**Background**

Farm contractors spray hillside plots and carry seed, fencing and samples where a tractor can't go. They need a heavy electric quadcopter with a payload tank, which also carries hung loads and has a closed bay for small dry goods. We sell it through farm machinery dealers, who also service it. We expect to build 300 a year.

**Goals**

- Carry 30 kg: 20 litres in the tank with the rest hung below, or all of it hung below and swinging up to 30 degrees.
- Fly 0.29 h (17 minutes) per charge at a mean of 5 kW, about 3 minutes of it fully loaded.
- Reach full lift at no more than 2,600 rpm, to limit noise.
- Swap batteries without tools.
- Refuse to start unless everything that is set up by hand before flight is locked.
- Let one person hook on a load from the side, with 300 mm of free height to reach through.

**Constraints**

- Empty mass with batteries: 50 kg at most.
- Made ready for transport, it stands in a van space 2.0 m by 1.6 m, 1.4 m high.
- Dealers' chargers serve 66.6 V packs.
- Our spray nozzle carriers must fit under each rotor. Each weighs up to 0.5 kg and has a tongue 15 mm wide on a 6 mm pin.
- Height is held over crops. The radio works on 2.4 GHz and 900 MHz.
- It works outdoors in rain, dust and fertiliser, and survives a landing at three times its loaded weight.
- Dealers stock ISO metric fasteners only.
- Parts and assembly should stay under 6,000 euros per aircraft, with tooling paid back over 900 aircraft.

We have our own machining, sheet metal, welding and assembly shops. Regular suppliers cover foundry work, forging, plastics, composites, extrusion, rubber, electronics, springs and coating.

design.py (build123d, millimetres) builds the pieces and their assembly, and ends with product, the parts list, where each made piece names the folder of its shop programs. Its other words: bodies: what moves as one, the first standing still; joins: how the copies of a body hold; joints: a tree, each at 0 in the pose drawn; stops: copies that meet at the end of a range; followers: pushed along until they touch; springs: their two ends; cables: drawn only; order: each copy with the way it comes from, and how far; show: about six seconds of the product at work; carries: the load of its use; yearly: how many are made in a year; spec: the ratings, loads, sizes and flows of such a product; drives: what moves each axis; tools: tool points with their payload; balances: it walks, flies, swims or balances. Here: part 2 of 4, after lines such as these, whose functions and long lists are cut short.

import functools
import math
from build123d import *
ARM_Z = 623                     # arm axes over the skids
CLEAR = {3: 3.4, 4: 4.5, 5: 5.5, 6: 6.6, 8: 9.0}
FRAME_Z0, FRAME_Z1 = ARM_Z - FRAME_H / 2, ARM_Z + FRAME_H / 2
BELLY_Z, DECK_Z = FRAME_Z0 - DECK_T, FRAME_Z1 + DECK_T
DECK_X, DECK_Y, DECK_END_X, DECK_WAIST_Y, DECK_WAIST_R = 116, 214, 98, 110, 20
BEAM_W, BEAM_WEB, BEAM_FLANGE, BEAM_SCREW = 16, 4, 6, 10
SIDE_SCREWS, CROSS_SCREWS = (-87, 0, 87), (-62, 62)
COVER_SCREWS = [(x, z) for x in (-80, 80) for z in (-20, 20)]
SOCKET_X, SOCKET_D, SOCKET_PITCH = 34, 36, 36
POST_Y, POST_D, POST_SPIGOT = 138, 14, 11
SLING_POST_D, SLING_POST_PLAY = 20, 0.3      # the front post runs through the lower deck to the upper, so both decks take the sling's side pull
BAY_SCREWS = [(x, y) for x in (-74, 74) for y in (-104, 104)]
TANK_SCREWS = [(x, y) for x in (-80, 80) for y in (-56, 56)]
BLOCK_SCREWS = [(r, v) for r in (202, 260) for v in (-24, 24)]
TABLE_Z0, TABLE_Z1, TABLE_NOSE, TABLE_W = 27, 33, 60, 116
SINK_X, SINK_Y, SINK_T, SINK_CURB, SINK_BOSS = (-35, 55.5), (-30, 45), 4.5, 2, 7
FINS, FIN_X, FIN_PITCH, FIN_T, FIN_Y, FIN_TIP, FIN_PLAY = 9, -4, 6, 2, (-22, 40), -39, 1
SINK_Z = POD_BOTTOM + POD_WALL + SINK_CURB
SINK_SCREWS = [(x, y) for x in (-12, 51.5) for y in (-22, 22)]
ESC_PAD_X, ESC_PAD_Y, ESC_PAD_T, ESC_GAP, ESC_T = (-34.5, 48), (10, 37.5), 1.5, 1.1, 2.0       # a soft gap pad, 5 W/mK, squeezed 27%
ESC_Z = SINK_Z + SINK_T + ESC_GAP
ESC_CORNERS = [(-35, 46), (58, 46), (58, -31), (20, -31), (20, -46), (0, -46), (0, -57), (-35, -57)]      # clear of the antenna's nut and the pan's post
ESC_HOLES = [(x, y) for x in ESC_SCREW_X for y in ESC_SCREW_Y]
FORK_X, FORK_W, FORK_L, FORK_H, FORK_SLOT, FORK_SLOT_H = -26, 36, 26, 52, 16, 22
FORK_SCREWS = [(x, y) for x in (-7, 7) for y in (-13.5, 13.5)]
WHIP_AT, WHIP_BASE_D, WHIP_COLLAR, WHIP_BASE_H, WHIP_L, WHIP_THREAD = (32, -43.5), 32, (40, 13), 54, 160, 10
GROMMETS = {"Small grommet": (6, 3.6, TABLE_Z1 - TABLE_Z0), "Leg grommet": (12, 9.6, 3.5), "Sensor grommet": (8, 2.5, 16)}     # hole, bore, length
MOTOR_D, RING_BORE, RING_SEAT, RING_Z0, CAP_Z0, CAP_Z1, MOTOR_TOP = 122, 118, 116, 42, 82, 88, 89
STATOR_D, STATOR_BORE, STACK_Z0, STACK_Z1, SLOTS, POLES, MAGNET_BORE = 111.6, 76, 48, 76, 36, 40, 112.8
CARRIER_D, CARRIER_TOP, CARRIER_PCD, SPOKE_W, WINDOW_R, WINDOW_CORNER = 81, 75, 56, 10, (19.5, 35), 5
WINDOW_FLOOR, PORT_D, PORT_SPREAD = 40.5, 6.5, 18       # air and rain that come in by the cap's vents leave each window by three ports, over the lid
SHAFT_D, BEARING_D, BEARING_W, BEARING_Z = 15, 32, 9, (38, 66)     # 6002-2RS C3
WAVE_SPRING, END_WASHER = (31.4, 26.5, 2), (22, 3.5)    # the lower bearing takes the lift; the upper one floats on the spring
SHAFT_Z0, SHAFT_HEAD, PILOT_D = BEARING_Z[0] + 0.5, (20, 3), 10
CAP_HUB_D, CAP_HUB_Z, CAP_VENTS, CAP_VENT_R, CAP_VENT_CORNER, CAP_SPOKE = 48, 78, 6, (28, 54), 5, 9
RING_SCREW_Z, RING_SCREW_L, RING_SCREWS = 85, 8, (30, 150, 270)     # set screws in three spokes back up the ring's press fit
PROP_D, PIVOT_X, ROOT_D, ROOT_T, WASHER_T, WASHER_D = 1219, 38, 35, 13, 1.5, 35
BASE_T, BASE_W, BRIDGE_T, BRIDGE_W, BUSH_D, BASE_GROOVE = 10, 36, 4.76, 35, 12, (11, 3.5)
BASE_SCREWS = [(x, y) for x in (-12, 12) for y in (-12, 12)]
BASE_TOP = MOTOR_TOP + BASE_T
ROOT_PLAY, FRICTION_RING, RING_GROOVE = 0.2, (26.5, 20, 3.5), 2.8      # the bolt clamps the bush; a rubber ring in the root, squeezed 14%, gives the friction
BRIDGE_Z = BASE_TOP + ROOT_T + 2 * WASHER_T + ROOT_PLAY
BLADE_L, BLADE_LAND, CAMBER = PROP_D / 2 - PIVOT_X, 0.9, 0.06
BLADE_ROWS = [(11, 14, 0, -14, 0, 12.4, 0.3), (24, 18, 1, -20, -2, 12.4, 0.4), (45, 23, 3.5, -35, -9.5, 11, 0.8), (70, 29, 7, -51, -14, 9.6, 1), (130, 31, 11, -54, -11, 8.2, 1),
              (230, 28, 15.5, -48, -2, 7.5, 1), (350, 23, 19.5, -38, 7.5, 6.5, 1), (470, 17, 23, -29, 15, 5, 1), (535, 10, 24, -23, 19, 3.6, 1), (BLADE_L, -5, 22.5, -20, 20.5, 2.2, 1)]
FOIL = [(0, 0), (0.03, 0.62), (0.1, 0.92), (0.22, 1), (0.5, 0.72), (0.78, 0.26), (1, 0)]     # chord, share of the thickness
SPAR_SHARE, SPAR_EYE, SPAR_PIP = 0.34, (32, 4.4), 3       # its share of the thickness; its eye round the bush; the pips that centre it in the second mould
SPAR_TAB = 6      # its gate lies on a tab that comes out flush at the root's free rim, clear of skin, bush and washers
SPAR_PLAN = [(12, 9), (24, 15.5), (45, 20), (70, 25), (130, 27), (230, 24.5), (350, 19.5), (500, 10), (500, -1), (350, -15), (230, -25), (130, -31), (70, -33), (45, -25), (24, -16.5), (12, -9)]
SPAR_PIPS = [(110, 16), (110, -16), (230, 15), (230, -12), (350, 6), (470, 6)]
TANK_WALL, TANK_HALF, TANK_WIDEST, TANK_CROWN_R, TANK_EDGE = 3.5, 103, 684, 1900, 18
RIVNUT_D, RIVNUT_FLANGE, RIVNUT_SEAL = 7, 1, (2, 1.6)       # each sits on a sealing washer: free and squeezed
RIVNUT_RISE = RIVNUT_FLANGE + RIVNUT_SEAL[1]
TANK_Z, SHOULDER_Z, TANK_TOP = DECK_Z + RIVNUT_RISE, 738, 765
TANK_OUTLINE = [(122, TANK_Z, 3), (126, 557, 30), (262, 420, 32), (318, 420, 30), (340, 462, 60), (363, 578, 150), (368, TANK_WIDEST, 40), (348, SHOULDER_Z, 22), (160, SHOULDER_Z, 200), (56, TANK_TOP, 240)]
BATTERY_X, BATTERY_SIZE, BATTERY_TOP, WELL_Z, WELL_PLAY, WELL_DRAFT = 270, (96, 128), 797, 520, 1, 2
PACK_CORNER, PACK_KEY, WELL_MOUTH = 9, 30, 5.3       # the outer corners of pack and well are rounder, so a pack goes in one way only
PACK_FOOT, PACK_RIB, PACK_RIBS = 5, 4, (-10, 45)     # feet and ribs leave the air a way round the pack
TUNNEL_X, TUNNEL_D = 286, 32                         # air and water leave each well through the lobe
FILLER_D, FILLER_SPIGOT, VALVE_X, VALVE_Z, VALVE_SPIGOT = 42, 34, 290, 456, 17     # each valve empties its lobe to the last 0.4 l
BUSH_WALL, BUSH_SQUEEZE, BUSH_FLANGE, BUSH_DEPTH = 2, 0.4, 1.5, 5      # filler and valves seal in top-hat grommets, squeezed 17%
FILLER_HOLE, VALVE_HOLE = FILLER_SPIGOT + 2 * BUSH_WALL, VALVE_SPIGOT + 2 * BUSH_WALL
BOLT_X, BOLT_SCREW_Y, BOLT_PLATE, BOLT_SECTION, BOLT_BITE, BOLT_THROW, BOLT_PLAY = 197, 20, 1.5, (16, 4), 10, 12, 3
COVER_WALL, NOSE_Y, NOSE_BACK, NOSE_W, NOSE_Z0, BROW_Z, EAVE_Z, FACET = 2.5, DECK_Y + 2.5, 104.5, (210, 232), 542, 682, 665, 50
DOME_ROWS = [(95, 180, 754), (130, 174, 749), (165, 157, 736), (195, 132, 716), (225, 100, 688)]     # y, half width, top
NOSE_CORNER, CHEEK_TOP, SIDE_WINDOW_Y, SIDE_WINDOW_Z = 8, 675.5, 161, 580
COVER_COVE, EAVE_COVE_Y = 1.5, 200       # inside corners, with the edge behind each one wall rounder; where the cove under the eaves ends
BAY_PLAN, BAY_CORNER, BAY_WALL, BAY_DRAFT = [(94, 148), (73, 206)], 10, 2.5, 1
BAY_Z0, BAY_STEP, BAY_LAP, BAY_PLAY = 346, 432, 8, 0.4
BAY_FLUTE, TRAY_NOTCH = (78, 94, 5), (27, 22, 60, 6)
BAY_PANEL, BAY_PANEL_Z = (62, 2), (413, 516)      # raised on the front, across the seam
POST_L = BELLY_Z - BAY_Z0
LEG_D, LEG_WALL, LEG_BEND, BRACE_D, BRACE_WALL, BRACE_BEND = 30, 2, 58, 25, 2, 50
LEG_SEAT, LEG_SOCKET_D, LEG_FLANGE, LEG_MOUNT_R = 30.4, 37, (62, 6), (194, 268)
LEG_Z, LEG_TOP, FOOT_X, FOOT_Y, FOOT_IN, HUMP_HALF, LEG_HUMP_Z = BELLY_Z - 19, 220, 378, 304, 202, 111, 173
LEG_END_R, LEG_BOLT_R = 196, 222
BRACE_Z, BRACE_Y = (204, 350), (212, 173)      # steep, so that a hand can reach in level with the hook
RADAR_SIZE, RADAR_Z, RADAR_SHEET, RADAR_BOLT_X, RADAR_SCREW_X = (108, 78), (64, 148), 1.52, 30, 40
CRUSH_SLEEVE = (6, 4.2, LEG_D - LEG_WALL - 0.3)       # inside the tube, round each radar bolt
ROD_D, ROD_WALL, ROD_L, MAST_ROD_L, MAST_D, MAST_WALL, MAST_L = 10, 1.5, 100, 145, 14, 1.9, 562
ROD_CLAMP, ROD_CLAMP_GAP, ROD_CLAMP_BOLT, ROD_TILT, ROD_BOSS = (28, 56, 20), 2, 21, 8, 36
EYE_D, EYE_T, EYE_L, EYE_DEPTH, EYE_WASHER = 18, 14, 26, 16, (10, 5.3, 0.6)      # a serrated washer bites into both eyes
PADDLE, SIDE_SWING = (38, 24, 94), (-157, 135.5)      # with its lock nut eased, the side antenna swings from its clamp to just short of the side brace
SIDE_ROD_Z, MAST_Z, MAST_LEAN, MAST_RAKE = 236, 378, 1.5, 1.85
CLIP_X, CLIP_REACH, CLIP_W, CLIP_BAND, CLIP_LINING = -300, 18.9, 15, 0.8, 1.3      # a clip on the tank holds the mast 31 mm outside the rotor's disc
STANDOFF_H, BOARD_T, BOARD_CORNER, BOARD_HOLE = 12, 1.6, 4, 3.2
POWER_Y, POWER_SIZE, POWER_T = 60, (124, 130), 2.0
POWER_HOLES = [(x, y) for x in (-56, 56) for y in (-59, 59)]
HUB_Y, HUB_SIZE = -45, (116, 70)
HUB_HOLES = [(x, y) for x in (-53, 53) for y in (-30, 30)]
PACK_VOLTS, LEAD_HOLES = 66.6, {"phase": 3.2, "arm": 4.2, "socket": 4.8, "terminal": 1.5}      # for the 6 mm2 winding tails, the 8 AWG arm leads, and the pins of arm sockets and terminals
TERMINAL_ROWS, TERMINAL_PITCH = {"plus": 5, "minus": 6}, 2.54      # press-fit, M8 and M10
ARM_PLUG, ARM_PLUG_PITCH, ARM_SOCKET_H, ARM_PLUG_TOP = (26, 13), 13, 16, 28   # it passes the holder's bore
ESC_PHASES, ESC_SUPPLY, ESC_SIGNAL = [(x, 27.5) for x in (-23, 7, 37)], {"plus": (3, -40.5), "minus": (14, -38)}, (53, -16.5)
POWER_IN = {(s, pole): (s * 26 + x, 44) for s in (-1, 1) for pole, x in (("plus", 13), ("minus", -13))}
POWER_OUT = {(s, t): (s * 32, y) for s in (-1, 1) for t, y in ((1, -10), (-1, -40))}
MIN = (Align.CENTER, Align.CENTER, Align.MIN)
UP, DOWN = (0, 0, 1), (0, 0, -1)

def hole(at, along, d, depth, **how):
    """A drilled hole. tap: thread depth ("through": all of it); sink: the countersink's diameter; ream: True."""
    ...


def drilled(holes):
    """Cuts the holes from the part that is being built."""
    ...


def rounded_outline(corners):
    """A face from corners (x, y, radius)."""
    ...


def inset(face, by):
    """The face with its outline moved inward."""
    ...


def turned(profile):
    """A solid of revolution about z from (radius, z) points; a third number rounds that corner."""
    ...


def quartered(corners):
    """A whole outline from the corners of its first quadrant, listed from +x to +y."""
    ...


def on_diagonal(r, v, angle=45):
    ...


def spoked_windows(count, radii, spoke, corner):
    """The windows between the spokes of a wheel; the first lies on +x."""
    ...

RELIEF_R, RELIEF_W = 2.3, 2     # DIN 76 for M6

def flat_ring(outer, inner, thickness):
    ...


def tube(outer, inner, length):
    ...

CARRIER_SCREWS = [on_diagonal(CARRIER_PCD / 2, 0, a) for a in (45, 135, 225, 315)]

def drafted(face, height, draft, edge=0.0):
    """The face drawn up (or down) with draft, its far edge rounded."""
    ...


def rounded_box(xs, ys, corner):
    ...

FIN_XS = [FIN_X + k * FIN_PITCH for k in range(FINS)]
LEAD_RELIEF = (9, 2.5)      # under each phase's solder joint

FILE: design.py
SINK_HOLES = [hole((x, y, ESC_Z), DOWN, 3, ESC_Z - SINK_Z + 0.5, tap="through") for x, y in ESC_HOLES + SINK_SCREWS]


def sink_section():
    """The extruded profile, in x and z."""
    fins = [(x + s * FIN_T / 2, z, r) for x in FIN_XS for s, z, r in ((-1, SINK_Z, 0.5), (-1, FIN_TIP, 0.5), (1, FIN_TIP, 0.5), (1, SINK_Z, 0.5))]
    return rounded_outline([(SINK_X[0], ESC_Z, 0), (SINK_X[0], SINK_Z, 0.5), *fins, (SINK_X[1], SINK_Z, 0.5), (SINK_X[1], ESC_Z, 0)])


def make_heat_sink():
    with BuildPart() as p:
        extrude(Plane.XZ.offset(-SINK_Y[1]) * sink_section(), SINK_Y[1] - SINK_Y[0], dir=(0, -1, 0))
        with BuildSketch(Plane.XY.offset(SINK_Z)):      # the fins are cut back to the window
            Rectangle(200, 200)
            with Locations((0, FIN_Y[0])):
                Rectangle(200, FIN_Y[1] - FIN_Y[0], align=(Align.CENTER, Align.MIN), mode=Mode.SUBTRACT)
        extrude(amount=FIN_TIP - SINK_Z, mode=Mode.SUBTRACT)
        with BuildSketch(Plane.XY.offset(ESC_Z)):       # the pad's face, between the board's bosses
            Rectangle(200, 200)
            with Locations(ESC_HOLES):
                Rectangle(SINK_BOSS, SINK_BOSS, mode=Mode.SUBTRACT)
        extrude(amount=-ESC_GAP, mode=Mode.SUBTRACT)
        drilled(SINK_HOLES + [hole((x, y, ESC_Z - ESC_GAP), DOWN, *LEAD_RELIEF) for x, y in ESC_PHASES])
    return p.part


FORK_HOLES = [hole((x, y, 0), DOWN, 3, 11, tap=8) for x, y in FORK_SCREWS] + [hole((0, -FORK_W / 2, 8 - FORK_H), (0, 1, 0), 6, FORK_W + 1)]


def fork_section():
    w, s = FORK_W / 2, FORK_SLOT / 2
    half = [(w, 0, 1), (w - 1, -14, 6), (w, -FORK_H + FORK_SLOT_H, 6), (w, -FORK_H, 1), (s + 2, -FORK_H, 1), (s, FORK_SLOT_H - FORK_H, 6)]
    with BuildSketch() as k:
        add(rounded_outline(half + [(-x, y, r) for x, y, r in reversed(half)]))
        with Locations((0, -13.5)):
            RectangleRounded(FORK_SLOT, 16, 3, mode=Mode.SUBTRACT)
    return k.face()


def make_nozzle_fork():
    with BuildPart() as p:
        extrude(Plane.YZ * fork_section(), FORK_L / 2, both=True)
        drilled(FORK_HOLES)
    return p.part


def board_outline(size):
    return rounded_box(*[(-v / 2, v / 2) for v in size], BOARD_CORNER)


def esc_outline():
    return rounded_outline([(x, y, BOARD_CORNER) for x, y in ESC_CORNERS])


def board(outline, holes, thickness, leads):
    with BuildPart() as p:
        with BuildSketch():
            add(outline)
            with Locations(holes):
                Circle(BOARD_HOLE / 2, mode=Mode.SUBTRACT)
            for kind, pads in leads.items():
                with Locations(list(pads)):
                    Circle(LEAD_HOLES[kind] / 2, mode=Mode.SUBTRACT)
        extrude(amount=thickness)
    return p.part


def make_motor_controller():
    return board(esc_outline(), ESC_HOLES, ESC_T, {"phase": ESC_PHASES, "arm": ESC_SUPPLY.values()})


def terminal_pins(pole):
    return [tuple(place.position)[:2] for place in GridLocations(TERMINAL_PITCH, TERMINAL_PITCH, TERMINAL_ROWS[pole], TERMINAL_ROWS[pole]).local_locations]


def make_power_board():
    return board(board_outline(POWER_SIZE), POWER_HOLES, POWER_T, {"socket": [(x + s * ARM_PLUG_PITCH / 2, y) for x, y in POWER_OUT.values() for s in (-1, 1)],
                                                                   "terminal": [(x + u, y + v) for (_, pole), (x, y) in POWER_IN.items() for u, v in terminal_pins(pole)]})


def make_signal_hub():
    return board(board_outline(HUB_SIZE), HUB_HOLES, BOARD_T, {})


def make_thermal_pad():
    with BuildPart() as p:
        with BuildSketch():
            add(rounded_box(ESC_PAD_X, ESC_PAD_Y, 1))
            with Locations(ESC_PHASES):
                Circle(LEAD_RELIEF[0] / 2, mode=Mode.SUBTRACT)
        extrude(amount=ESC_PAD_T)
    return p.part


def make_whip_antenna():   # bought, with its spring base and bulkhead stud
    r, collar, drop = WHIP_BASE_D / 2, WHIP_COLLAR[0] / 2, WHIP_COLLAR[1]
    return turned([(1.8, 9), (WHIP_THREAD / 2, 9), (WHIP_THREAD / 2, 0), (collar - 3, 0), (collar, -3), (collar, 5 - drop), (r, -drop), (r, 1 - WHIP_BASE_H), (r - 1, -WHIP_BASE_H),
                   (6, -WHIP_BASE_H), (4.5, 2 - WHIP_BASE_H - WHIP_L), (3, -WHIP_BASE_H - WHIP_L), (0, -WHIP_BASE_H - WHIP_L), (0, 5), (1.8, 5)])


# ---------------------------------------------------------------- motor and propeller
LOW_SEAT, HIGH_SEAT = BEARING_Z[0] + BEARING_W, BEARING_Z[1] - WAVE_SPRING[2]
PRESS_R, SLIDE_R = BEARING_D / 2 - 0.005, BEARING_D / 2 + 0.006      # M6 for the lower outer ring, G6 for the upper
CARRIER = [(BEARING_D / 2 + 0.5, CARRIER_TOP), (STATOR_BORE / 2 - 0.55, CARRIER_TOP), (STATOR_BORE / 2 - 0.03, CARRIER_TOP - 0.5), (STATOR_BORE / 2 - 0.03, STACK_Z0), (CARRIER_D / 2, STACK_Z0), (CARRIER_D / 2, TABLE_Z1),
           (BEARING_D / 2 + 0.5, TABLE_Z1), (PRESS_R, TABLE_Z1 + 0.5), (PRESS_R, LOW_SEAT), (14, LOW_SEAT), (14, HIGH_SEAT), (SLIDE_R, HIGH_SEAT), (SLIDE_R, CARRIER_TOP - 0.5)]
PORT_WAYS = [Vector(1, 0, 0).rotate(Axis.Z, 90 * k + j * PORT_SPREAD) for k in range(4) for j in (-1, 0, 1)]
CARRIER_HOLES = [hole((x, y, TABLE_Z1), UP, 5, 14, tap=11) for x, y in CARRIER_SCREWS] + [hole(v * CARRIER_D / 2 + Vector(0, 0, WINDOW_FLOOR + PORT_D / 2 + 0.2), -v, PORT_D, 7) for v in PORT_WAYS]


def carrier_windows():
    return spoked_windows(4, WINDOW_R, SPOKE_W, WINDOW_CORNER)


def make_stator_carrier():
    with BuildPart() as p:
        add(turned(CARRIER))
        extrude(Plane.XY.offset(WINDOW_FLOOR) * carrier_windows(), CARRIER_TOP - WINDOW_FLOOR, mode=Mode.SUBTRACT)
        drilled(CARRIER_HOLES)
    return p.part


def make_stator():         # bought wound
    with BuildPart() as p:
        with BuildSketch(Plane.XY.offset(STACK_Z0)):
            Circle(STATOR_D / 2)
            with PolarLocations(STATOR_D / 2, SLOTS):
                Rectangle(4, 2, mode=Mode.SUBTRACT)
            Circle(STATOR_BORE / 2, mode=Mode.SUBTRACT)
        extrude(amount=STACK_Z1 - STACK_Z0)
        with BuildSketch(Plane.XY.offset(STACK_Z0 - 4)):
            with PolarLocations(48, SLOTS, 180 / SLOTS):
                Rectangle(11, 6.6)
        extrude(amount=STACK_Z1 - STACK_Z0 + 8)
    return p.part


def make_magnet_ring():    # bought as a set in its comb
    with BuildPart() as p:
        with BuildSketch(Plane.XY.offset(STACK_Z0)):
            Circle(RING_BORE / 2 - 0.03)
            Circle(MAGNET_BORE / 2, mode=Mode.SUBTRACT)
            with PolarLocations(MAGNET_BORE / 2, POLES):
                Rectangle(3, 1.2, mode=Mode.SUBTRACT)
        extrude(amount=STACK_Z1 - STACK_Z0)
    return p.part


RING = [(RING_SEAT / 2, CAP_Z1), (MOTOR_D / 2, CAP_Z1), (MOTOR_D / 2, RING_Z0), (RING_BORE / 2 + 0.6, RING_Z0), (RING_BORE / 2, RING_Z0 + 0.6), (RING_BORE / 2, STACK_Z1), (RING_SEAT / 2, STACK_Z1)]     # the magnets seat on its shoulder
CAP = [(SHAFT_D / 2 + 0.4, MOTOR_TOP), (MOTOR_D / 2 - 0.5, MOTOR_TOP), (MOTOR_D / 2, MOTOR_TOP - 0.5), (MOTOR_D / 2, CAP_Z1), (RING_SEAT / 2 + 0.045, CAP_Z1), (RING_SEAT / 2 + 0.045, CAP_Z0 + 0.5), (RING_SEAT / 2 - 0.45, CAP_Z0),
       (CAP_HUB_D / 2 + 4, CAP_Z0), (CAP_HUB_D / 2, CAP_HUB_Z), (10, CAP_HUB_Z), (10, CARRIER_TOP), (SHAFT_D / 2, CARRIER_TOP), (SHAFT_D / 2, MOTOR_TOP - 0.4)]
CAP_HOLES = [hole((x, y, MOTOR_TOP), DOWN, 4, MOTOR_TOP - CAP_HUB_Z + 0.5, tap="through") for x, y in BASE_SCREWS]
RING_WAYS = [Vector(1, 0, 0).rotate(Axis.Z, a) for a in RING_SCREWS]
RING_HOLES = [hole(v * MOTOR_D / 2 + Vector(0, 0, RING_SCREW_Z), -v, 3.2, 4) for v in RING_WAYS]
CAP_RIM_HOLES = [hole(v * (RING_SEAT / 2 + 0.1) + Vector(0, 0, RING_SCREW_Z), -v, 3, 9, tap=6.5) for v in RING_WAYS]
JOURNAL_R = SHAFT_D / 2 + 0.003      # k5 in the bearings
SHAFT_TOP, PILOT_TOP = MOTOR_TOP + SHAFT_HEAD[1], BASE_TOP - BASE_GROOVE[1]
SHAFT = [(0, PILOT_TOP), (PILOT_D / 2 - 0.5, PILOT_TOP), (PILOT_D / 2 - 0.02, PILOT_TOP - 0.5), (PILOT_D / 2 - 0.02, SHAFT_TOP), (SHAFT_HEAD[0] / 2, SHAFT_TOP), (SHAFT_HEAD[0] / 2, MOTOR_TOP), (SHAFT_D / 2 + 0.02, MOTOR_TOP),
         (SHAFT_D / 2 + 0.02, CARRIER_TOP + 1), (JOURNAL_R, CARRIER_TOP + 0.5), (JOURNAL_R, SHAFT_Z0 + 0.8), (JOURNAL_R - 0.8, SHAFT_Z0), (0, SHAFT_Z0)]
SHAFT_HOLE = hole((0, 0, SHAFT_Z0), UP, 5, 17, tap=14)
SPACER_L = BEARING_Z[1] - LOW_SEAT      # it carries the press's force and the end screw's from one inner ring to the other; its collar centres it in the carrier
BEARING_SPACER = [(SHAFT_D / 2 + 0.25, SPACER_L), (10, SPACER_L), (10, 8), (13.5, 8), (13.5, 5), (10, 5), (10, 0), (SHAFT_D / 2 + 0.25, 0)]


def make_rotor_ring():
    with BuildPart() as p:
        add(turned(RING))
        drilled(RING_HOLES)
    return p.part


def cap_vents():
    return spoked_windows(CAP_VENTS, CAP_VENT_R, CAP_SPOKE, CAP_VENT_CORNER)


def make_rotor_cap():
    with BuildPart() as p:
        add(turned(CAP))
        extrude(cap_vents(), MOTOR_TOP, mode=Mode.SUBTRACT)
        drilled(CAP_HOLES + CAP_RIM_HOLES)
    return p.part


def make_motor_shaft():
    with BuildPart() as p:
        add(turned(SHAFT))
        drilled([SHAFT_HOLE])
    return p.part


def make_bearing_spacer():
    return turned(BEARING_SPACER)


RACE = [(10.2, 2.5), (9.4, 3.5), (9.4, 5.5), (10.2, 6.5)]


def make_bearing_inner():
    return turned([(SHAFT_D / 2, 0), (10.2, 0), *RACE, (10.2, BEARING_W), (SHAFT_D / 2, BEARING_W)])


def make_bearing_outer():
    balls = [(r + 0.05, z) for r, z in reversed(RACE)]
    return turned([(13.2, 0), (BEARING_D / 2, 0), (BEARING_D / 2, BEARING_W), (13.2, BEARING_W), (13.2, BEARING_W - 0.3), (10.25, BEARING_W - 0.3), *balls, (10.25, 0.3), (13.2, 0.3)])


def make_end_washer():     # bought; its flat side stands on z = 0
    r, t = END_WASHER[0] / 2, END_WASHER[1]
    return turned([(2.75, 0), (r, 0), (r, t - 1), (r - 1, t), (5.65, t), (2.75, t - 2.9)])


BASE_BORE, BASE_SINK = (SHAFT_HEAD[0] + 1, SHAFT_HEAD[1] + 0.3), (8, 4.2)


def clamp_outline(width):
    with BuildSketch() as s:
        SlotCenterToCenter(2 * PIVOT_X, width)
    return s.face()


def make_clamp_base():
    with BuildPart() as p:
        extrude(clamp_outline(BASE_W), BASE_T)
        Cylinder(BASE_BORE[0] / 2, BASE_BORE[1], align=MIN, mode=Mode.SUBTRACT)
        with Locations((0, 0, BASE_T - BASE_GROOVE[1])):
            Box(BASE_GROOVE[0], BASE_W, BASE_GROOVE[1], align=MIN, mode=Mode.SUBTRACT)
        drilled([hole((0, 0, BASE_T), DOWN, PILOT_D, BASE_T, ream=True)] + [hole((s * PIVOT_X, 0, BASE_T), DOWN, 8, BASE_T, tap="through") for s in (-1, 1)])
        with Locations([(x, y, BASE_T) for x, y in BASE_SCREWS]):
            CounterBoreHole(CLEAR[4] / 2, BASE_SINK[0] / 2, BASE_SINK[1])
    return p.part


def make_clamp_bridge():
    with BuildPart() as p:
        with BuildSketch():
            add(clamp_outline(BRIDGE_W))
            with GridLocations(2 * PIVOT_X, 0.1, 2, 1):
                Circle(4.2, mode=Mode.SUBTRACT)
            SlotOverall(40, 12, mode=Mode.SUBTRACT)
        extrude(amount=BRIDGE_T)
    return p.part


BUSH_L = BRIDGE_Z - BASE_TOP
BUSH = [(4.1, BUSH_L), (BUSH_D / 2 - 0.4, BUSH_L), (BUSH_D / 2 - 0.1, BUSH_L - 0.3), (BUSH_D / 2 - 0.1, 0), (4.1, 0)]


def make_blade_bush():
    return turned(BUSH)


def make_friction_washer():
    return flat_ring(WASHER_D, BUSH_D + 0.2, WASHER_T)


def make_friction_ring():      # bought
    return flat_ring(*FRICTION_RING)


def eased(rows, count):
    """Rows at steps that are finest at both ends, on curves that pass through the given ones without overshoot."""
    xs = [r[0] for r in rows]
    rates = [[(v - u) / (b[0] - a[0]) for u, v in zip(a, b)] for a, b in zip(rows, rows[1:])]
    slopes = [rates[0], *([2 * p * q / (p + q) if p * q > 0 else 0 for p, q in zip(a, b)] for a, b in zip(rates, rates[1:])), rates[-1]]
    out = []
    for i in range(count):
        f = i / (count - 1)
        x = xs[0] + (xs[-1] - xs[0]) * (0.25 * f + 0.75 * f * f * (3 - 2 * f))
        k = min(sum(v <= x for v in xs), len(xs) - 1) - 1
        h = xs[k + 1] - xs[k]
        t = (x - xs[k]) / h
        out.append([(1 + 2 * t) * (1 - t) ** 2 * a + t * (1 - t) ** 2 * h * p + t * t * (3 - 2 * t) * b + t * t * (t - 1) * h * q for a, b, p, q in zip(rows[k], rows[k + 1], slopes[k], slopes[k + 1])])
    return out


BLADE_SECTIONS = 24


def camber_line(row, hand):
    x, y0, z0, y1, z1 = row[:5]
    camber = min(CAMBER * (y0 - y1), (z0 - z1) / 3)
    return [Vector(x, -hand * (y0 + (y1 - y0) * c), z0 + (z1 - z0) * c + 4 * camber * c * (1 - c)) for c, _ in FOIL]


def blade_section(row, hand, share):
    mean, steps, (thick, power) = camber_line(row, hand), [math.sqrt(c) for c, _ in FOIL], row[5:]
    upper, lower = ([m + Vector(0, 0, s * share * (BLADE_LAND + (thick - BLADE_LAND) * t ** power) / 2) for m, (_, t) in zip(mean, FOIL)] for s in (1, -1))
    return Wire([Edge.make_spline(upper, parameters=steps), Edge.make_line(upper[-1], lower[-1]), Edge.make_spline(lower, parameters=steps), Edge.make_line(lower[0], upper[0])])


@functools.cache
def aerofoil(hand, share=1):
    with BuildPart() as p:
        loft([Face(blade_section(row, hand, share)) for row in eased(BLADE_ROWS, BLADE_SECTIONS)])
    return p.part


def blade_root():
    """A solid boss, with the friction ring's groove in its top."""
    r, b, h = ROOT_D / 2, BUSH_D / 2, ROOT_T / 2
    inner, outer, floor = FRICTION_RING[1] / 2 - 0.4, FRICTION_RING[0] / 2 + 0.7, h - RING_GROOVE
    return turned([(b, 0), (b + 0.1, h), (inner - 0.1, h), (inner, floor), (outer, floor), (outer + 0.1, h), (r - 0.15, h), (r, 0), (r - 0.15, -h), (b + 0.1, -h)])


def spar_pips(hand):
    with BuildPart() as p:
        with Locations([(x, -hand * y, 0) for x, y in SPAR_PIPS]):
            Cylinder(SPAR_PIP / 2, 60)
    return p.part


@functools.cache
def spar_web(hand):
    with BuildPart() as p:
        with BuildSketch():
            add(rounded_outline([(x, -hand * y, 0) for x, y in SPAR_PLAN]))
        extrude(amount=30, both=True)
        add(aerofoil(hand, SPAR_SHARE), mode=Mode.INTERSECT)
        Cylinder(SPAR_EYE[0] / 2, SPAR_EYE[1])
    return p.part


def spar_tab():
    with BuildPart() as p:
        Box(ROOT_D, SPAR_TAB, SPAR_EYE[1], align=(Align.MAX, Align.CENTER, Align.CENTER))
    return p.part


def spar(hand):
    with BuildPart() as p:
        add(spar_pips(hand))
        add(aerofoil(hand), mode=Mode.INTERSECT)
        add(spar_web(hand))
        add(spar_tab() & blade_root())
        Cylinder(BUSH_D / 2 + 0.05, ROOT_T, mode=Mode.SUBTRACT)
    return p.part


def blade_body(hand):
    with BuildPart() as p:
        add(aerofoil(hand))
        Cylinder(ROOT_D / 2 - 2, ROOT_T + 1, mode=Mode.SUBTRACT)
        add(blade_root())
    return p.part


def blade(hand):
    with BuildPart() as p:
        add(blade_body(hand))
        add(spar_web(hand), mode=Mode.SUBTRACT)
        add(spar_tab(), mode=Mode.SUBTRACT)
        add(spar_pips(hand), mode=Mode.SUBTRACT)
    return p.part


def make_clockwise_spar():
    return spar(1)


def make_anticlockwise_spar():
    return spar(-1)


def make_clockwise_blade():
    return blade(1)


def make_anticlockwise_blade():
    return blade(-1)


# ---------------------------------------------------------------- tank
def tank_face_y(z):
    return TANK_HALF - TANK_CROWN_R + math.sqrt(TANK_CROWN_R ** 2 - (z - TANK_WIDEST) ** 2)


def pack_plan():
    """The right pack below the tank's shoulder."""
    w, d = (v / 2 for v in BATTERY_SIZE)
    return rounded_outline([(w, -d, PACK_KEY), (w, d, PACK_KEY), (-w, d, PACK_CORNER), (-w, -d, PACK_CORNER)])


def battery_well(wall):
    with BuildPart() as p:
        extrude(Plane.XY.offset(WELL_Z - wall) * inset(pack_plan(), -WELL_PLAY - wall), TANK_TOP - WELL_Z, taper=-WELL_DRAFT)
        fillet(p.faces().sort_by(Axis.Z)[0].edges(), 5 + wall)
    return p.part


def well_tunnel(wall):
    r, length = TUNNEL_D / 2 + wall, WELL_Z - TANK_OUTLINE[2][1] + 2
    return turned([(0, WELL_Z + 1), (r, WELL_Z + 1), (r + length * math.tan(math.radians(WELL_DRAFT)), WELL_Z + 1 - length), (0, WELL_Z + 1 - length)])


@functools.cache
def tank_body(wall=0.0):
    outline = rounded_outline(TANK_OUTLINE + [(-x, z, r) for x, z, r in reversed(TANK_OUTLINE)])
    with BuildPart() as p:
        extrude(Plane.XZ * inset(outline, wall), TANK_HALF + 5, both=True)
        with BuildSketch(Plane.YZ):     # both faces are crowned
            with BuildLine():
                crown = [(tank_face_y(z) - wall, z) for z in (400, TANK_WIDEST, 800)]
                back = ThreePointArc(crown)
                front = ThreePointArc([(-y, z) for y, z in crown])
                Line(front @ 0, back @ 0)
                Line(front @ 1, back @ 1)
            make_face()
        extrude(amount=400, both=True, mode=Mode.INTERSECT)
        faces = p.faces().sort_by(Axis.Y)
        fillet([*faces[0].edges(), *faces[-1].edges()], TANK_EDGE - wall)
        with PolarLocations(BATTERY_X, 2):
            add(battery_well(wall), mode=Mode.SUBTRACT)
        tops = p.faces().filter_by(Plane.XY).filter_by(lambda f: f.inner_wires() and f.center().Z > TANK_WIDEST)
        fillet([e for f in tops for e in f.inner_wires()[0].edges()], WELL_MOUTH - wall)
        with PolarLocations(TUNNEL_X, 2):
            add(well_tunnel(wall), mode=Mode.SUBTRACT)
        floors = p.faces().filter_by(Plane.XY).filter_by(lambda f: f.inner_wires() and f.center().Z < TANK_WIDEST)
        fillet([e for f in floors for e in f.inner_wires()[0].edges()], WELL_MOUTH - wall)
    return p.part


VALVE_TILT = math.degrees(math.asin((TANK_WIDEST - VALVE_Z) / TANK_CROWN_R))
VALVE_WAY = Vector(0, 1, 0).rotate(Axis.X, -VALVE_TILT)
BOLT_SCREWS = [(s * BOLT_X, t * BOLT_SCREW_Y) for s in (-1, 1) for t in (-1, 1)]
TANK_HOLES = ([hole((0, 0, TANK_TOP), DOWN, FILLER_HOLE, 6), hole((CLIP_X, TANK_HALF, TANK_WIDEST), (0, -1, 0), RIVNUT_D, 6)] + [hole((x, y, TANK_Z), UP, RIVNUT_D, 6) for x, y in TANK_SCREWS]
              + [hole((x, y, SHOULDER_Z), DOWN, RIVNUT_D, 6) for x, y in BOLT_SCREWS] + [hole((s * VALVE_X, tank_face_y(VALVE_Z), VALVE_Z), -VALVE_WAY, VALVE_HOLE, 6) for s in (-1, 1)])


def make_tank():
    with BuildPart() as p:
        add(tank_body())
        add(tank_body(TANK_WALL), mode=Mode.SUBTRACT)
        drilled([{**h, "at": tuple(Vector(h["at"]) - Vector(h["along"])), "depth": h["depth"] + 1} for h in TANK_HOLES])
    return p.part


def make_tank_grommet(spigot):     # bought; its flange stands on z = 0
    r, seat = spigot / 2 - BUSH_SQUEEZE / 2, spigot / 2 + BUSH_WALL + BUSH_SQUEEZE / 2
    return turned([(r, BUSH_FLANGE), (seat + 2.5, BUSH_FLANGE), (seat + 2.5, 0), (seat, 0), (seat, -BUSH_DEPTH), (r, -BUSH_DEPTH)])


def barb(spigot):
    """A spigot that reaches through its grommet and catches behind it."""
    r, z = spigot / 2, -BUSH_FLANGE - BUSH_DEPTH - 0.1
    return [(r, 0), (r, z), (r + 0.6, z), (r - 0.8, z - 5)]


def make_filler_neck():    # bought deck filler
    return turned([(14, 2), (FILLER_D / 2 + 1, 2), (FILLER_D / 2 + 1, 0), *barb(FILLER_SPIGOT), (14, barb(FILLER_SPIGOT)[-1][1])])


def make_filler_cap():
    with BuildPart() as p:
        add(turned([(1, 8), (FILLER_D / 2 - 1.5, 8), (FILLER_D / 2, 6.5), (FILLER_D / 2, 2), (14, 2), (14, -8), (11, -8), (11, 5), (1, 5)]))
        with Locations((0, 0, 3)), PolarLocations(FILLER_D / 2 + 2, 10):
            Cylinder(3.2, 8, align=MIN, mode=Mode.SUBTRACT)
    return p.part


RIVNUT_THREAD = (-7, -18)       # below the part that folds


def make_rivet_nut():      # bought, closed end
    r, (start, end) = RIVNUT_D / 2, RIVNUT_THREAD
    return turned([(2.65, RIVNUT_FLANGE), (5, RIVNUT_FLANGE), (5, 0), (r, 0), (r, end - 2), (0, end - 2), (0, end), (2.5, end), (2.5, start), (2.65, start)])


def make_valve_body():     # bought push-in tank cock
    with BuildPart() as p:
        add(turned([(4, 44), (6, 44), (6, 28), (10, 28), (10, 4), (13, 4), (13, 0), *barb(VALVE_SPIGOT), (4, barb(VALVE_SPIGOT)[-1][1])]))
        with Locations((0, 0, 17)):
            Cylinder(6.5, 22, rotation=(90, 0, 0), mode=Mode.SUBTRACT)
    return p.part


def make_valve_plug():
    with BuildPart() as p:
        with Locations((0, 0, 17)):
            Cylinder(6.45, 22, rotation=(90, 0, 0))
            Cylinder(4, 14, rotation=(0, 90, 0), mode=Mode.SUBTRACT)
        with Locations((0, -13, 17)):
            Box(26, 4, 8)
        with Locations((0, 11.5, 17)):
            Cylinder(7.5, 2, rotation=(90, 0, 0))
    return p.part


BOLT_Z, PACK_FACE = SHOULDER_Z + RIVNUT_RISE, BATTERY_X - BATTERY_SIZE[0] / 2


def make_battery():        # bought pack; its leads leave on the inner side, toward -x
    (w, d), (rib_x, rib_y) = BATTERY_SIZE, PACK_RIBS
    h, shoulder = BATTERY_TOP - WELL_Z, SHOULDER_Z - WELL_Z
    with BuildPart() as ribs:
        extrude(pack_plan(), shoulder - 8, taper=-WELL_DRAFT)
        fillet(ribs.faces().sort_by(Axis.Z)[0].edges(), 5)
        with BuildSketch():
            with Locations((0, -rib_y), (0, rib_y)):
                Rectangle(2 * w, PACK_RIB)
            with Locations((rib_x, 0)):
                Rectangle(PACK_RIB, 2 * d)
        extrude(amount=shoulder, mode=Mode.INTERSECT)
    with BuildPart() as p:
        extrude(Plane.XY.offset(PACK_FOOT) * pack_plan(), shoulder)
        fillet(p.faces().sort_by(Axis.Z)[0].edges(), 3)
        add(ribs.part)
        with BuildSketch(Plane.XY.offset(PACK_FOOT + shoulder)):
            RectangleRounded(w, d, PACK_CORNER)
        extrude(amount=h - PACK_FOOT - shoulder)
        chamfer(p.faces().sort_by(Axis.Z)[-1].edges(), 3)
        with BuildSketch(Plane.XY.offset(h - 18)):      # the lid's seam
            Rectangle(w + 2, d + 2)
            RectangleRounded(w - 1.6, d - 1.6, PACK_CORNER - 0.8, mode=Mode.SUBTRACT)
        extrude(amount=1.2, mode=Mode.SUBTRACT)
        with Locations((0, 0, h)):                      # grip
            with GridLocations(34, 0.1, 2, 1):
                Box(20, 84, 28, mode=Mode.SUBTRACT)
        with Locations((-w / 2, 0, BOLT_Z + BOLT_PLATE - BOLT_PLAY - WELL_Z)):     # the bolt's slot
            Box(2 * (BOLT_BITE + BOLT_PLAY), 2 * BOLT_SECTION[0], BOLT_SECTION[1] + 2 * BOLT_PLAY, align=MIN, mode=Mode.SUBTRACT)
        with Locations((-w / 2 - 3, 0, h - 33)):        # lead outlet and power button
            Box(10, 100, 22)
    return p.part


BOLT_CASE, BOLT_TAB = (-27, PACK_FACE - BOLT_X - 4), (0, 4, 16)     # about its screws: the case's ends; the finger tab's place, thickness and height

def make_bolt_case():      # bought spring bolt; its plate stands on z = 0
    (wide, high), (x, thick, _) = BOLT_SECTION, BOLT_TAB
    with BuildPart() as p:
        with BuildSketch():
            SlotCenterToCenter(2 * BOLT_SCREW_Y, 16, 90)
            with GridLocations(0.1, 2 * BOLT_SCREW_Y, 1, 2):
                Circle(CLEAR[5] / 2, mode=Mode.SUBTRACT)
        extrude(amount=BOLT_PLATE)
        extrude(rounded_box(BOLT_CASE, (-wide / 2 - 2, wide / 2 + 2), 1.5), high + 2 * BOLT_PLATE)
        with Locations((BOLT_CASE[0] + 2, 0, BOLT_PLATE - 0.1)):
            Box(60, wide + 0.2, high + 0.2, align=(Align.MIN, Align.CENTER, Align.MIN), mode=Mode.SUBTRACT)
        with Locations((x - BOLT_THROW / 2, 0, BOLT_PLATE)):
            Box(BOLT_THROW + thick, wide - 3.8, 10, align=MIN, mode=Mode.SUBTRACT)
    return p.part


def make_bolt():
    (wide, high), (x, thick, tall) = BOLT_SECTION, BOLT_TAB
    with BuildPart() as p:
        with BuildSketch(Plane.XY.offset(BOLT_PLATE)):
            add(rounded_box((x - 6, PACK_FACE - BOLT_X + BOLT_BITE), (-wide / 2, wide / 2), 2))
        extrude(amount=high)
        with Locations((x, 0, BOLT_PLATE + high)):
            Box(thick, wide - 4, tall, align=MIN)
    return p.part


# ---------------------------------------------------------------- covers and cargo bay
LEAN, FLOOR_LEAN = (math.tan(math.radians(draft)) for draft in (1, 3))


def dome(wall):
    arches = []
    for k, (y, half, top) in enumerate(DOME_ROWS):
        a, b = DOME_ROWS[max(k - 1, 0)], DOME_ROWS[min(k + 1, len(DOME_ROWS) - 1)]
        half, top = (v - wall * math.hypot(1, (a[i] - b[i]) / (a[0] - b[0])) for i, v in ((1, half), (2, top)))
        with BuildSketch(Plane.XZ.offset(y)) as s:
            with Locations((0, EAVE_Z - 12)):
                Ellipse(half, top - EAVE_Z + 12)
        arches.append(s.sketch.face())
    with BuildPart() as p:
        loft(arches)
    return p.part


@functools.cache
def cover_body(wall=0.0):
    """The nose's outside, or with a wall the room in it, which is open to the back."""
    front, back, run = wall - NOSE_Y, -NOSE_BACK, NOSE_Y - NOSE_BACK
    brow = BROW_Z - wall * math.tan(math.radians(90 - FACET) / 2)
    eave, floor, edge = EAVE_Z + wall, NOSE_Z0 + wall, COVER_COVE + COVER_WALL - wall
    with BuildPart() as hood:
        with BuildSketch(Plane.YZ):
            Polygon((back, eave), (front, eave + run * LEAN), (front, brow), (front + 80 / math.tan(math.radians(FACET)), brow + 80), (back, brow + 80), align=None)
        extrude(amount=200, both=True)
        add(dome(wall), mode=Mode.INTERSECT)
        fillet(hood.edges().filter_by(lambda e: e.center().Y < back - 1), edge)
    w0, w1 = (v / 2 - wall for v in NOSE_W)
    with BuildPart() as p:
        plan = rounded_outline([(-w0, front, NOSE_CORNER - wall), (w0, front, NOSE_CORNER - wall), (w1, back, 0), (-w1, back, 0)])
        extrude(Plane.XY.offset(floor - 8) * plan, CHEEK_TOP - wall - floor + 8)
        split(bisect_by=Plane((0, front, floor), z_dir=(0, FLOOR_LEAN, 1)))
        fillet([e for k in (0, -1) for e in p.faces().sort_by(Axis.Z)[k].edges().sort_by(Axis.Y)[:-1]], edge)
        with BuildSketch(Plane((0, back, eave), x_dir=(1, 0, 0), z_dir=(0, LEAN, 1))):      # the eaves' root
            Polygon((w1 + 6, 1), (-w1 - 6, 1), (-w0 - 6, NOSE_BACK - EAVE_COVE_Y), (w0 + 6, NOSE_BACK - EAVE_COVE_Y), align=None)
        extrude(amount=2)
        split(bisect_by=Plane.XZ.offset(NOSE_BACK))
        fillet([p.edges().filter_by(lambda e: e.length > run / 2).sort_by_distance((s * (w0 + w1) / 2, (front + back) / 2, eave))[0] for s in (-1, 1)], COVER_COVE + wall)
        add(hood.part)
    return p.part


def cover_windows(sockets):
    """Side windows for the arm holders, the opening round the bay, screw holes and, at the tail, the sockets' holes."""
    back, (side, shoulder), (end, tip) = -NOSE_BACK + 1, *BAY_PLAN
    with BuildPart() as p:
        with BuildSketch(Plane.YZ):
            Polygon((back, SIDE_WINDOW_Z - 2), (-SIDE_WINDOW_Y, SIDE_WINDOW_Z), (-SIDE_WINDOW_Y, CHEEK_TOP), (back, CHEEK_TOP), align=None)
        extrude(amount=NOSE_W[1] / 2 + 5, both=True)
        cheeks = rounded_outline([(-NOSE_W[0] / 2, -NOSE_Y, 0), (NOSE_W[0] / 2, -NOSE_Y, 0), (NOSE_W[1] / 2, -NOSE_BACK, 0), (-NOSE_W[1] / 2, -NOSE_BACK, 0)])
        extrude(inset(cheeks, -COVER_COVE / 2), CHEEK_TOP, mode=Mode.INTERSECT)      # they end in the cove, where the mould shuts on a slope
        half = [(side + 4, back, 0), (side + 2.5, -shoulder - 1, 10), (end + 2, -tip - 2.5, 10)]
        extrude(Plane.XY.offset(NOSE_Z0 - 8) * rounded_outline(half + [(-x, y, r) for x, y, r in reversed(half)]), 15)
        with BuildSketch(Plane.XZ.offset(NOSE_Y - COVER_WALL - 0.5)):
            with Locations([(x, ARM_Z + z) for x, z in COVER_SCREWS]):
                Circle(1.9)
            if sockets:
                with Locations((-SOCKET_X, ARM_Z), (SOCKET_X, ARM_Z)):
                    Circle(SOCKET_D / 2 + 1)
        extrude(amount=COVER_WALL + 1)
    return p.part


def cover(sockets):
    with BuildPart() as p:
        add(cover_body())
        add(cover_body(COVER_WALL), mode=Mode.SUBTRACT)
        add(cover_windows(sockets), mode=Mode.SUBTRACT)
    return p.part


def make_nose_cover():
    return cover(False)


def make_tail_cover():
    return cover(True)


def bay_outline():
    (side, shoulder), (end, tip), (y0, y1, deep) = *BAY_PLAN, BAY_FLUTE
    return rounded_outline(quartered([(side - deep, y0, 12), (side, y1, 12), (side, shoulder, 2 * BAY_CORNER), (end, tip, BAY_CORNER)]))


def bay_panel():
    (wide, proud), tip = BAY_PANEL, BAY_PLAN[1][1]
    return rounded_box((-wide / 2, wide / 2), (-tip - proud, 20 - tip), 4)


SHELL_H = BELLY_Z - BAY_STEP + BAY_LAP
BAY_SPREAD = SHELL_H * math.tan(math.radians(BAY_DRAFT))


def bay_shell_body(wall=0.0):
    """Its rim lies on z = 0."""
    with BuildPart() as p:
        add(drafted(inset(bay_outline(), wall - BAY_SPREAD), SHELL_H - wall, BAY_DRAFT, 4 - wall))
        add(drafted(inset(bay_panel(), wall - BAY_SPREAD), BAY_PANEL_Z[1] - BAY_STEP + BAY_LAP - wall, BAY_DRAFT))
    return p.part


BAY_SHELL_HOLES = [(x, y, CLEAR[4]) for x, y in BAY_SCREWS] + [(0, s * POST_Y, d + 0.8) for s, d in ((-1, SLING_POST_D), (1, POST_SPIGOT))] + [(x, y, 9) for x, y in TANK_SCREWS]


def bay_shell_windows():
    with BuildPart() as p:
        with BuildSketch(Plane.XY.offset(SHELL_H - BAY_WALL)):
            for x, y, d in BAY_SHELL_HOLES:
                with Locations((x, y)):
                    Circle(d / 2)
            with GridLocations(0.1, 2 * (POST_Y + 38), 1, 2):      # cable ways
                RectangleRounded(70, 24, 10)
        extrude(amount=BAY_WALL)
        with Locations([(x, s * (DECK_Y - BEAM_SCREW), SHELL_H - BAY_WALL) for x in CROSS_SCREWS for s in (-1, 1)]):     # room for the frame's screw heads
            Cylinder(5, BAY_WALL, align=MIN)
    return p.part


def make_bay_shell():
    with BuildPart() as p:
        add(bay_shell_body())
        add(bay_shell_body(BAY_WALL), mode=Mode.SUBTRACT)
        add(bay_shell_windows(), mode=Mode.SUBTRACT)
    return p.part


def bay_tray_body(wall=0.0):
    """Its rim lies on z = 0, inside the shell's, so that rain runs off outside the seam."""
    x, wide, high, deep = TRAY_NOTCH
    height, end = BAY_STEP - BAY_Z0, BAY_PLAN[1][1] + BAY_SPREAD - BAY_PLAY - BAY_WALL
    notch = rounded_outline([(x + i * wide / 2, -end + j * (deep + 2), 3) for i, j in ((-1, -1), (1, -1), (1, 1), (-1, 1))])
    rim = wall - BAY_SPREAD + BAY_PLAY + BAY_WALL + 0.2
    with BuildPart() as p:
        add(drafted(inset(bay_outline(), rim), wall - height, BAY_DRAFT, 4 - wall))
        add(drafted(inset(bay_panel(), rim), BAY_PANEL_Z[0] - BAY_STEP + wall, BAY_DRAFT))
        add(Pos(0, 0, -height) * drafted(inset(notch, -wall), high + wall, BAY_DRAFT), mode=Mode.SUBTRACT)
    return p.part


def make_bay_tray():
    with BuildPart() as p:
        add(bay_tray_body())
        add(bay_tray_body(BAY_WALL), mode=Mode.SUBTRACT)
        drilled([hole((0, s * POST_Y, BAY_Z0 - BAY_STEP), UP, POST_SPIGOT + 0.8, BAY_WALL) for s in (-1, 1)])
    return p.part


POST_STUD, POST_DRILLED, POST_TAPPED, TOMMY_Z, TOMMY_D = 9, 21, 17, 40, 5
POST = [(0, POST_L + POST_STUD), (RELIEF_R, POST_L + POST_STUD), (3, POST_L + POST_STUD - 0.7), (3, POST_L + RELIEF_W), (RELIEF_R, POST_L + RELIEF_W), (RELIEF_R, POST_L),
        (POST_SPIGOT / 2, POST_L), (POST_SPIGOT / 2, POST_L - BAY_WALL), (POST_D / 2, POST_L - BAY_WALL), (POST_D / 2, BAY_WALL), (POST_SPIGOT / 2, BAY_WALL), (POST_SPIGOT / 2, 0), (0, 0)]
POST_HOLES = [hole((0, 0, 0), UP, 6, POST_DRILLED, tap=POST_TAPPED), hole((0, -POST_D / 2, TOMMY_Z), (0, 1, 0), TOMMY_D, POST_D + 1)]


def make_bay_post():       # carries the tray's rear end; its stud is locked with epoxy, which does not craze ASA
    with BuildPart() as p:
        add(turned(POST))
        drilled(POST_HOLES)
    return p.part


SLING_POST_L = FRAME_Z1 + BAY_WALL - BAY_Z0
SLING_POST_END = [(0, 0), (POST_SPIGOT / 2 - 0.4, 0), (POST_SPIGOT / 2, 0.4), (POST_SPIGOT / 2, BAY_WALL), (SLING_POST_D / 2 - 0.5, BAY_WALL), (SLING_POST_D / 2, BAY_WALL + 0.5)]
SLING_POST = SLING_POST_END + [(r, SLING_POST_L - z) for r, z in reversed(SLING_POST_END)]
SLING_POST_HOLES = [hole((0, 0, z), along, 6, POST_DRILLED, tap=POST_TAPPED) for z, along in ((0, UP), (SLING_POST_L, DOWN))]
SLING_POST_HOLES.append(hole((0, -SLING_POST_D / 2, TOMMY_Z), (0, 1, 0), TOMMY_D, SLING_POST_D + 1))


def make_sling_post():     # carries the sling's load to the frame; the eye bolt is locked with epoxy too
    with BuildPart() as p:
        add(turned(SLING_POST))
        drilled(SLING_POST_HOLES)
    return p.part


EYE_RING = (14, 4, 20)      # DIN 580 M6: the ring's mean radius, its section's radius, its middle over the seat


def make_eye_bolt():
    with BuildPart() as p:
        add(turned([(0, 6), (8, 6), (10, 3), (10, 0), (3, 0), (3, -13), (0, -13)]))
        with Locations((0, 0, EYE_RING[2])):
            Torus(*EYE_RING[:2], rotation=(0, 90, 0))
    return p.part


# ---------------------------------------------------------------- landing gear
def leg_point(z):
    """The axis of the far right leg at that height."""
    t = (LEG_Z - z) / (LEG_Z - LEG_D / 2)
    return Vector(LEG_TOP + (FOOT_X - LEG_TOP) * t, LEG_TOP + (FOOT_Y - LEG_TOP) * t, z)


LEG_WAY = (leg_point(0) - leg_point(LEG_Z)).normalized()
HUMP_Y = leg_point(LEG_HUMP_Z).Y
_half = [(*on_diagonal(LEG_END_R, 0), LEG_Z), tuple(leg_point(LEG_Z)), tuple(leg_point(LEG_D / 2)), (FOOT_IN, FOOT_Y, LEG_D / 2), (HUMP_HALF, HUMP_Y, LEG_HUMP_Z)]
LEG_PATH = _half + [(-x, y, z) for x, y, z in reversed(_half)]
_half = [tuple(leg_point(BRACE_Z[0])), (leg_point(BRACE_Z[0]).X, BRACE_Y[0], BRACE_Z[0]), (leg_point(BRACE_Z[1]).X, BRACE_Y[1], BRACE_Z[1])]
BRACE_END = 6               # the sawn end, short of the leg's axis
BRACE_PATH = [(_half[0][0], _half[0][1] - BRACE_END, _half[0][2]), *_half[1:]]
BRACE_PATH += [(x, -y, z) for x, y, z in reversed(BRACE_PATH)]


def bent_tube(corners, d, wall, radius):
    corners, edges = [Vector(c) for c in corners], []
    start = corners[0]
    for a, b, c in zip(corners, corners[1:], corners[2:]):
        u, v = (b - a).normalized(), (c - b).normalized()
        reach = radius * math.tan(math.radians(u.get_angle(v)) / 2)
        edges += [Edge.make_line(start, b - u * reach), Edge.make_tangent_arc(b - u * reach, u, b + v * reach)]
        start = b + v * reach
    path = Wire([*edges, Edge.make_line(start, corners[-1])])
    with BuildPart() as p:
        with BuildSketch(Plane(corners[0], z_dir=corners[1] - corners[0])):
            Circle(d / 2)
            Circle(d / 2 - wall, mode=Mode.SUBTRACT)
        sweep(path=path)
    return p.part


COAX_HOLE, COAX_WAY = Vector(-leg_point(440).X, leg_point(440).Y, 440), Vector(0, LEG_WAY.Z, -LEG_WAY.Y).normalized()
LEG_HOLES = ([hole((*on_diagonal(LEG_BOLT_R, -LEG_D / 2 - 1, a), LEG_Z), (*on_diagonal(0, 1, a), 0), CLEAR[4], LEG_D + 3) for a in (45, 135)]
             + [hole((s * RADAR_BOLT_X, HUMP_Y, LEG_HUMP_Z + LEG_D / 2 + 1), DOWN, CLEAR[4], 6) for s in (-1, 1)]
             + [hole((s * RADAR_BOLT_X, HUMP_Y, LEG_HUMP_Z - LEG_D / 2 - 1), UP, CRUSH_SLEEVE[0] + 0.2, 6) for s in (-1, 1)]
             + [hole((0, HUMP_Y, LEG_HUMP_Z - LEG_D / 2 - 1), UP, GROMMETS["Leg grommet"][0], 6), hole(COAX_HOLE + COAX_WAY * (LEG_D / 2 + 1), -COAX_WAY, GROMMETS["Leg grommet"][0], 6)])
BRACE_COPES = [hole((lambda p: (p.X, s * p.Y, p.Z))(leg_point(BRACE_Z[0]) - LEG_WAY * 20), (LEG_WAY.X, s * LEG_WAY.Y, LEG_WAY.Z), LEG_D, 40) for s in (-1, 1)]
BRACE_HOLES = [hole((BRACE_PATH[0][0], s * (BRACE_Y[0] + 30), BRACE_Z[0] - BRACE_D / 2 - 1), UP, 4, 6) for s in (-1, 1)]      # weld vents


def make_leg_loop():
    with BuildPart() as p:
        add(bent_tube(LEG_PATH, LEG_D, LEG_WALL, LEG_BEND))
        drilled(LEG_HOLES)
    return p.part


def make_side_brace():
    with BuildPart() as p:
        add(bent_tube(BRACE_PATH, BRACE_D, BRACE_WALL, BRACE_BEND))
        drilled(BRACE_COPES + BRACE_HOLES)
    return p.part


LEG_DROP = BELLY_Z - LEG_Z
LEG_MOUNT_HOLES = [hole((r, v, 0), DOWN, CLEAR[5], LEG_FLANGE[1] + 0.5) for r, v in BLOCK_SCREWS] + [hole((LEG_BOLT_R, -LEG_SOCKET_D / 2, -LEG_DROP), (0, 1, 0), CLEAR[4], LEG_SOCKET_D + 1)]


def leg_mount_section():
    w, t, r = LEG_FLANGE[0] / 2, LEG_FLANGE[1], LEG_SOCKET_D / 2
    half = [(w, 0, 0.5), (w, -t, 0.5), (r, -t, 0.8), (r, -LEG_DROP - r, r - 5)]
    with BuildSketch() as s:
        add(rounded_outline(half + [(-x, y, c) for x, y, c in reversed(half)]))
        with Locations((0, -LEG_DROP)):
            Circle(LEG_SEAT / 2, mode=Mode.SUBTRACT)
    return s.face()


def make_leg_mount():
    with BuildPart() as p:
        extrude(Plane.YZ.offset(LEG_MOUNT_R[0]) * leg_mount_section(), LEG_MOUNT_R[1] - LEG_MOUNT_R[0])
        drilled(LEG_MOUNT_HOLES)
    return p.part


RADAR_SCREW_Z = RADAR_Z[1] - 10
RADAR_BEND, RADAR_LID_W = 2, 124
RADAR_LID_Z = LEG_HUMP_Z + LEG_D / 2
RADAR_FLANGE = RADAR_LID_Z - RADAR_SCREW_Z + 8


def make_radar():          # bought
    with BuildPart() as p:
        with BuildSketch(Plane.XY.offset(RADAR_Z[0])):
            RectangleRounded(*RADAR_SIZE, 8)
        extrude(amount=RADAR_Z[1] - RADAR_Z[0])
        chamfer(p.faces().sort_by(Axis.Z)[0].edges(), 7)
        drilled([hole((i * RADAR_SCREW_X, j * RADAR_SIZE[1] / 2, RADAR_SCREW_Z), (0, -j, 0), 4, 9) for i in (-1, 1) for j in (-1, 1)])
    return p.part


def make_radar_bracket():
    half, t, r = RADAR_SIZE[1] / 2, RADAR_SHEET, RADAR_BEND
    with BuildPart() as p:
        with BuildSketch(Plane.YZ):
            add(rounded_outline([(half, -RADAR_FLANGE, 0), (half + t, -RADAR_FLANGE, 0), (half + t, t, r + t), (-half - t, t, r + t), (-half - t, -RADAR_FLANGE, 0), (-half, -RADAR_FLANGE, 0), (-half, 0, r), (half, 0, r)]))
        extrude(amount=RADAR_LID_W / 2, both=True)
        with BuildSketch(Plane.XZ):
            w = RADAR_SIZE[0] / 2
            add(rounded_outline([(RADAR_LID_W / 2, 5, 0), (-RADAR_LID_W / 2, 5, 0), (-RADAR_LID_W / 2, -10, 0), (-w, -22, 0), (-w, -RADAR_FLANGE, 4), (w, -RADAR_FLANGE, 4), (w, -22, 0), (RADAR_LID_W / 2, -10, 0)]))
        extrude(amount=half + 5, both=True, mode=Mode.INTERSECT)
        drilled([hole((s * RADAR_BOLT_X, 0, 0), UP, CLEAR[4], t) for s in (-1, 1)] + [hole((s * RADAR_SCREW_X, -half - t, RADAR_SCREW_Z - RADAR_LID_Z), (0, 1, 0), CLEAR[4], 2 * (half + t)) for s in (-1, 1)])
    return p.part


# ---------------------------------------------------------------- antenna rods; the leg runs along x of a clamp
ROD_WAY = Vector(0, 0, 1).rotate(Axis.Y, ROD_TILT)
ROD_SEAT = 19               # the rod's end, from the leg's axis
ROD_CLAMP_HOLES = ([hole((0, s * ROD_CLAMP_BOLT, ROD_CLAMP_GAP / 2), UP, 4, 12, tap="through") for s in (-1, 1)]
                   + [hole(ROD_WAY * (ROD_BOSS / ROD_WAY.Z), -ROD_WAY, ROD_D + 0.1, ROD_BOSS / ROD_WAY.Z - ROD_SEAT, blind=True)])
CLAMP_CAP_HOLES = [hole((0, s * ROD_CLAMP_BOLT, ROD_CLAMP_GAP / 2), UP, CLEAR[4], 12) for s in (-1, 1)]
CLAMP_EAR = 9


def clamp_section(boss):
    w, foot = ROD_CLAMP[1] / 2, ROD_CLAMP_GAP / 2
    half = [(w, foot, 0.5), (w, foot + CLAMP_EAR, 1), (17, foot + CLAMP_EAR, 0.5)] + ([(9, 20, 4), (9, ROD_BOSS, 1)] if boss else [(8, ROD_CLAMP[2], 8)])
    with BuildSketch() as s:
        add(rounded_outline(half + [(-x, y, r) for x, y, r in reversed(half)]))
        Circle(LEG_D / 2, mode=Mode.SUBTRACT)
    return s.face()


def make_rod_clamp():
    with BuildPart() as p:
        extrude(Plane.YZ * clamp_section(True), ROD_CLAMP[0] / 2, both=True)
        drilled(ROD_CLAMP_HOLES)
    return p.part


def make_clamp_cap():
    with BuildPart() as p:
        extrude(Plane.YZ * clamp_section(False), ROD_CLAMP[0] / 2, both=True)
        drilled(CLAMP_CAP_HOLES)
    return p.part


ROD_EYE_HOLES = [hole((0, 0, EYE_T / 2), DOWN, 5.2, EYE_T + 1), hole((EYE_L, 0, 0), (-1, 0, 0), ROD_D + 0.1, EYE_DEPTH, blind=True)]


def eye_section():
    with BuildSketch() as s:
        Circle(EYE_D / 2)
        Rectangle(EYE_L, EYE_T, align=(Align.MIN, Align.CENTER))
        fillet(s.vertices().filter_by(lambda v: v.X > EYE_D / 2), 1)
        fillet(s.vertices().filter_by(lambda v: 1 < v.X < EYE_D / 2), 6)
    return s.face()


def make_rod_eye():
    with BuildPart() as p:
        extrude(eye_section(), EYE_T / 2, both=True)
        drilled(ROD_EYE_HOLES)
    return p.part


def make_rod():
    return tube(ROD_D, ROD_D - 2 * ROD_WALL, ROD_L)


def make_mast_rod():
    return tube(ROD_D, ROD_D - 2 * ROD_WALL, MAST_ROD_L)


def make_mast_tube():
    return tube(MAST_D, MAST_D - 2 * MAST_WALL, MAST_L)


CLIP_R = MAST_D / 2 + CLIP_LINING + CLIP_BAND


def make_mast_clip():      # bought P-clip; its tails lie on z = 0, round the screw
    with BuildPart() as p:
        with BuildSketch(Plane.XZ):
            with Locations((-CLIP_REACH, CLIP_R)):
                Circle(CLIP_R)
            Polygon((-CLIP_REACH, 0), (7, 0), (7, 2 * CLIP_BAND), (CLIP_R - CLIP_REACH, 2 * CLIP_BAND), (-CLIP_REACH, CLIP_R), align=None)
        extrude(amount=CLIP_W / 2, both=True)
        with Locations((-CLIP_REACH, 0, CLIP_R)):      # its lining follows the mast's rake
            Cylinder(MAST_D / 2 + 0.02, 2 * CLIP_W, rotation=(90 + MAST_RAKE, 0, 0), mode=Mode.SUBTRACT)
        Cylinder(CLEAR[5] / 2, 5, mode=Mode.SUBTRACT)
    return p.part


PADDLE_NECK = 16


def make_paddle_antenna():     # bought, with a socket for a 10 mm rod
    with BuildPart() as p:
        with BuildSketch(Plane.XY.offset(PADDLE_NECK)):
            RectangleRounded(*PADDLE[:2], 9)
        extrude(amount=PADDLE[2])
        fillet(p.faces().sort_by(Axis.Z)[-1].edges(), 5)
        Cylinder(7, PADDLE_NECK, align=MIN)
        drilled([hole((0, 0, 0), UP, ROD_D + 0.1, 12)])
    return p.part
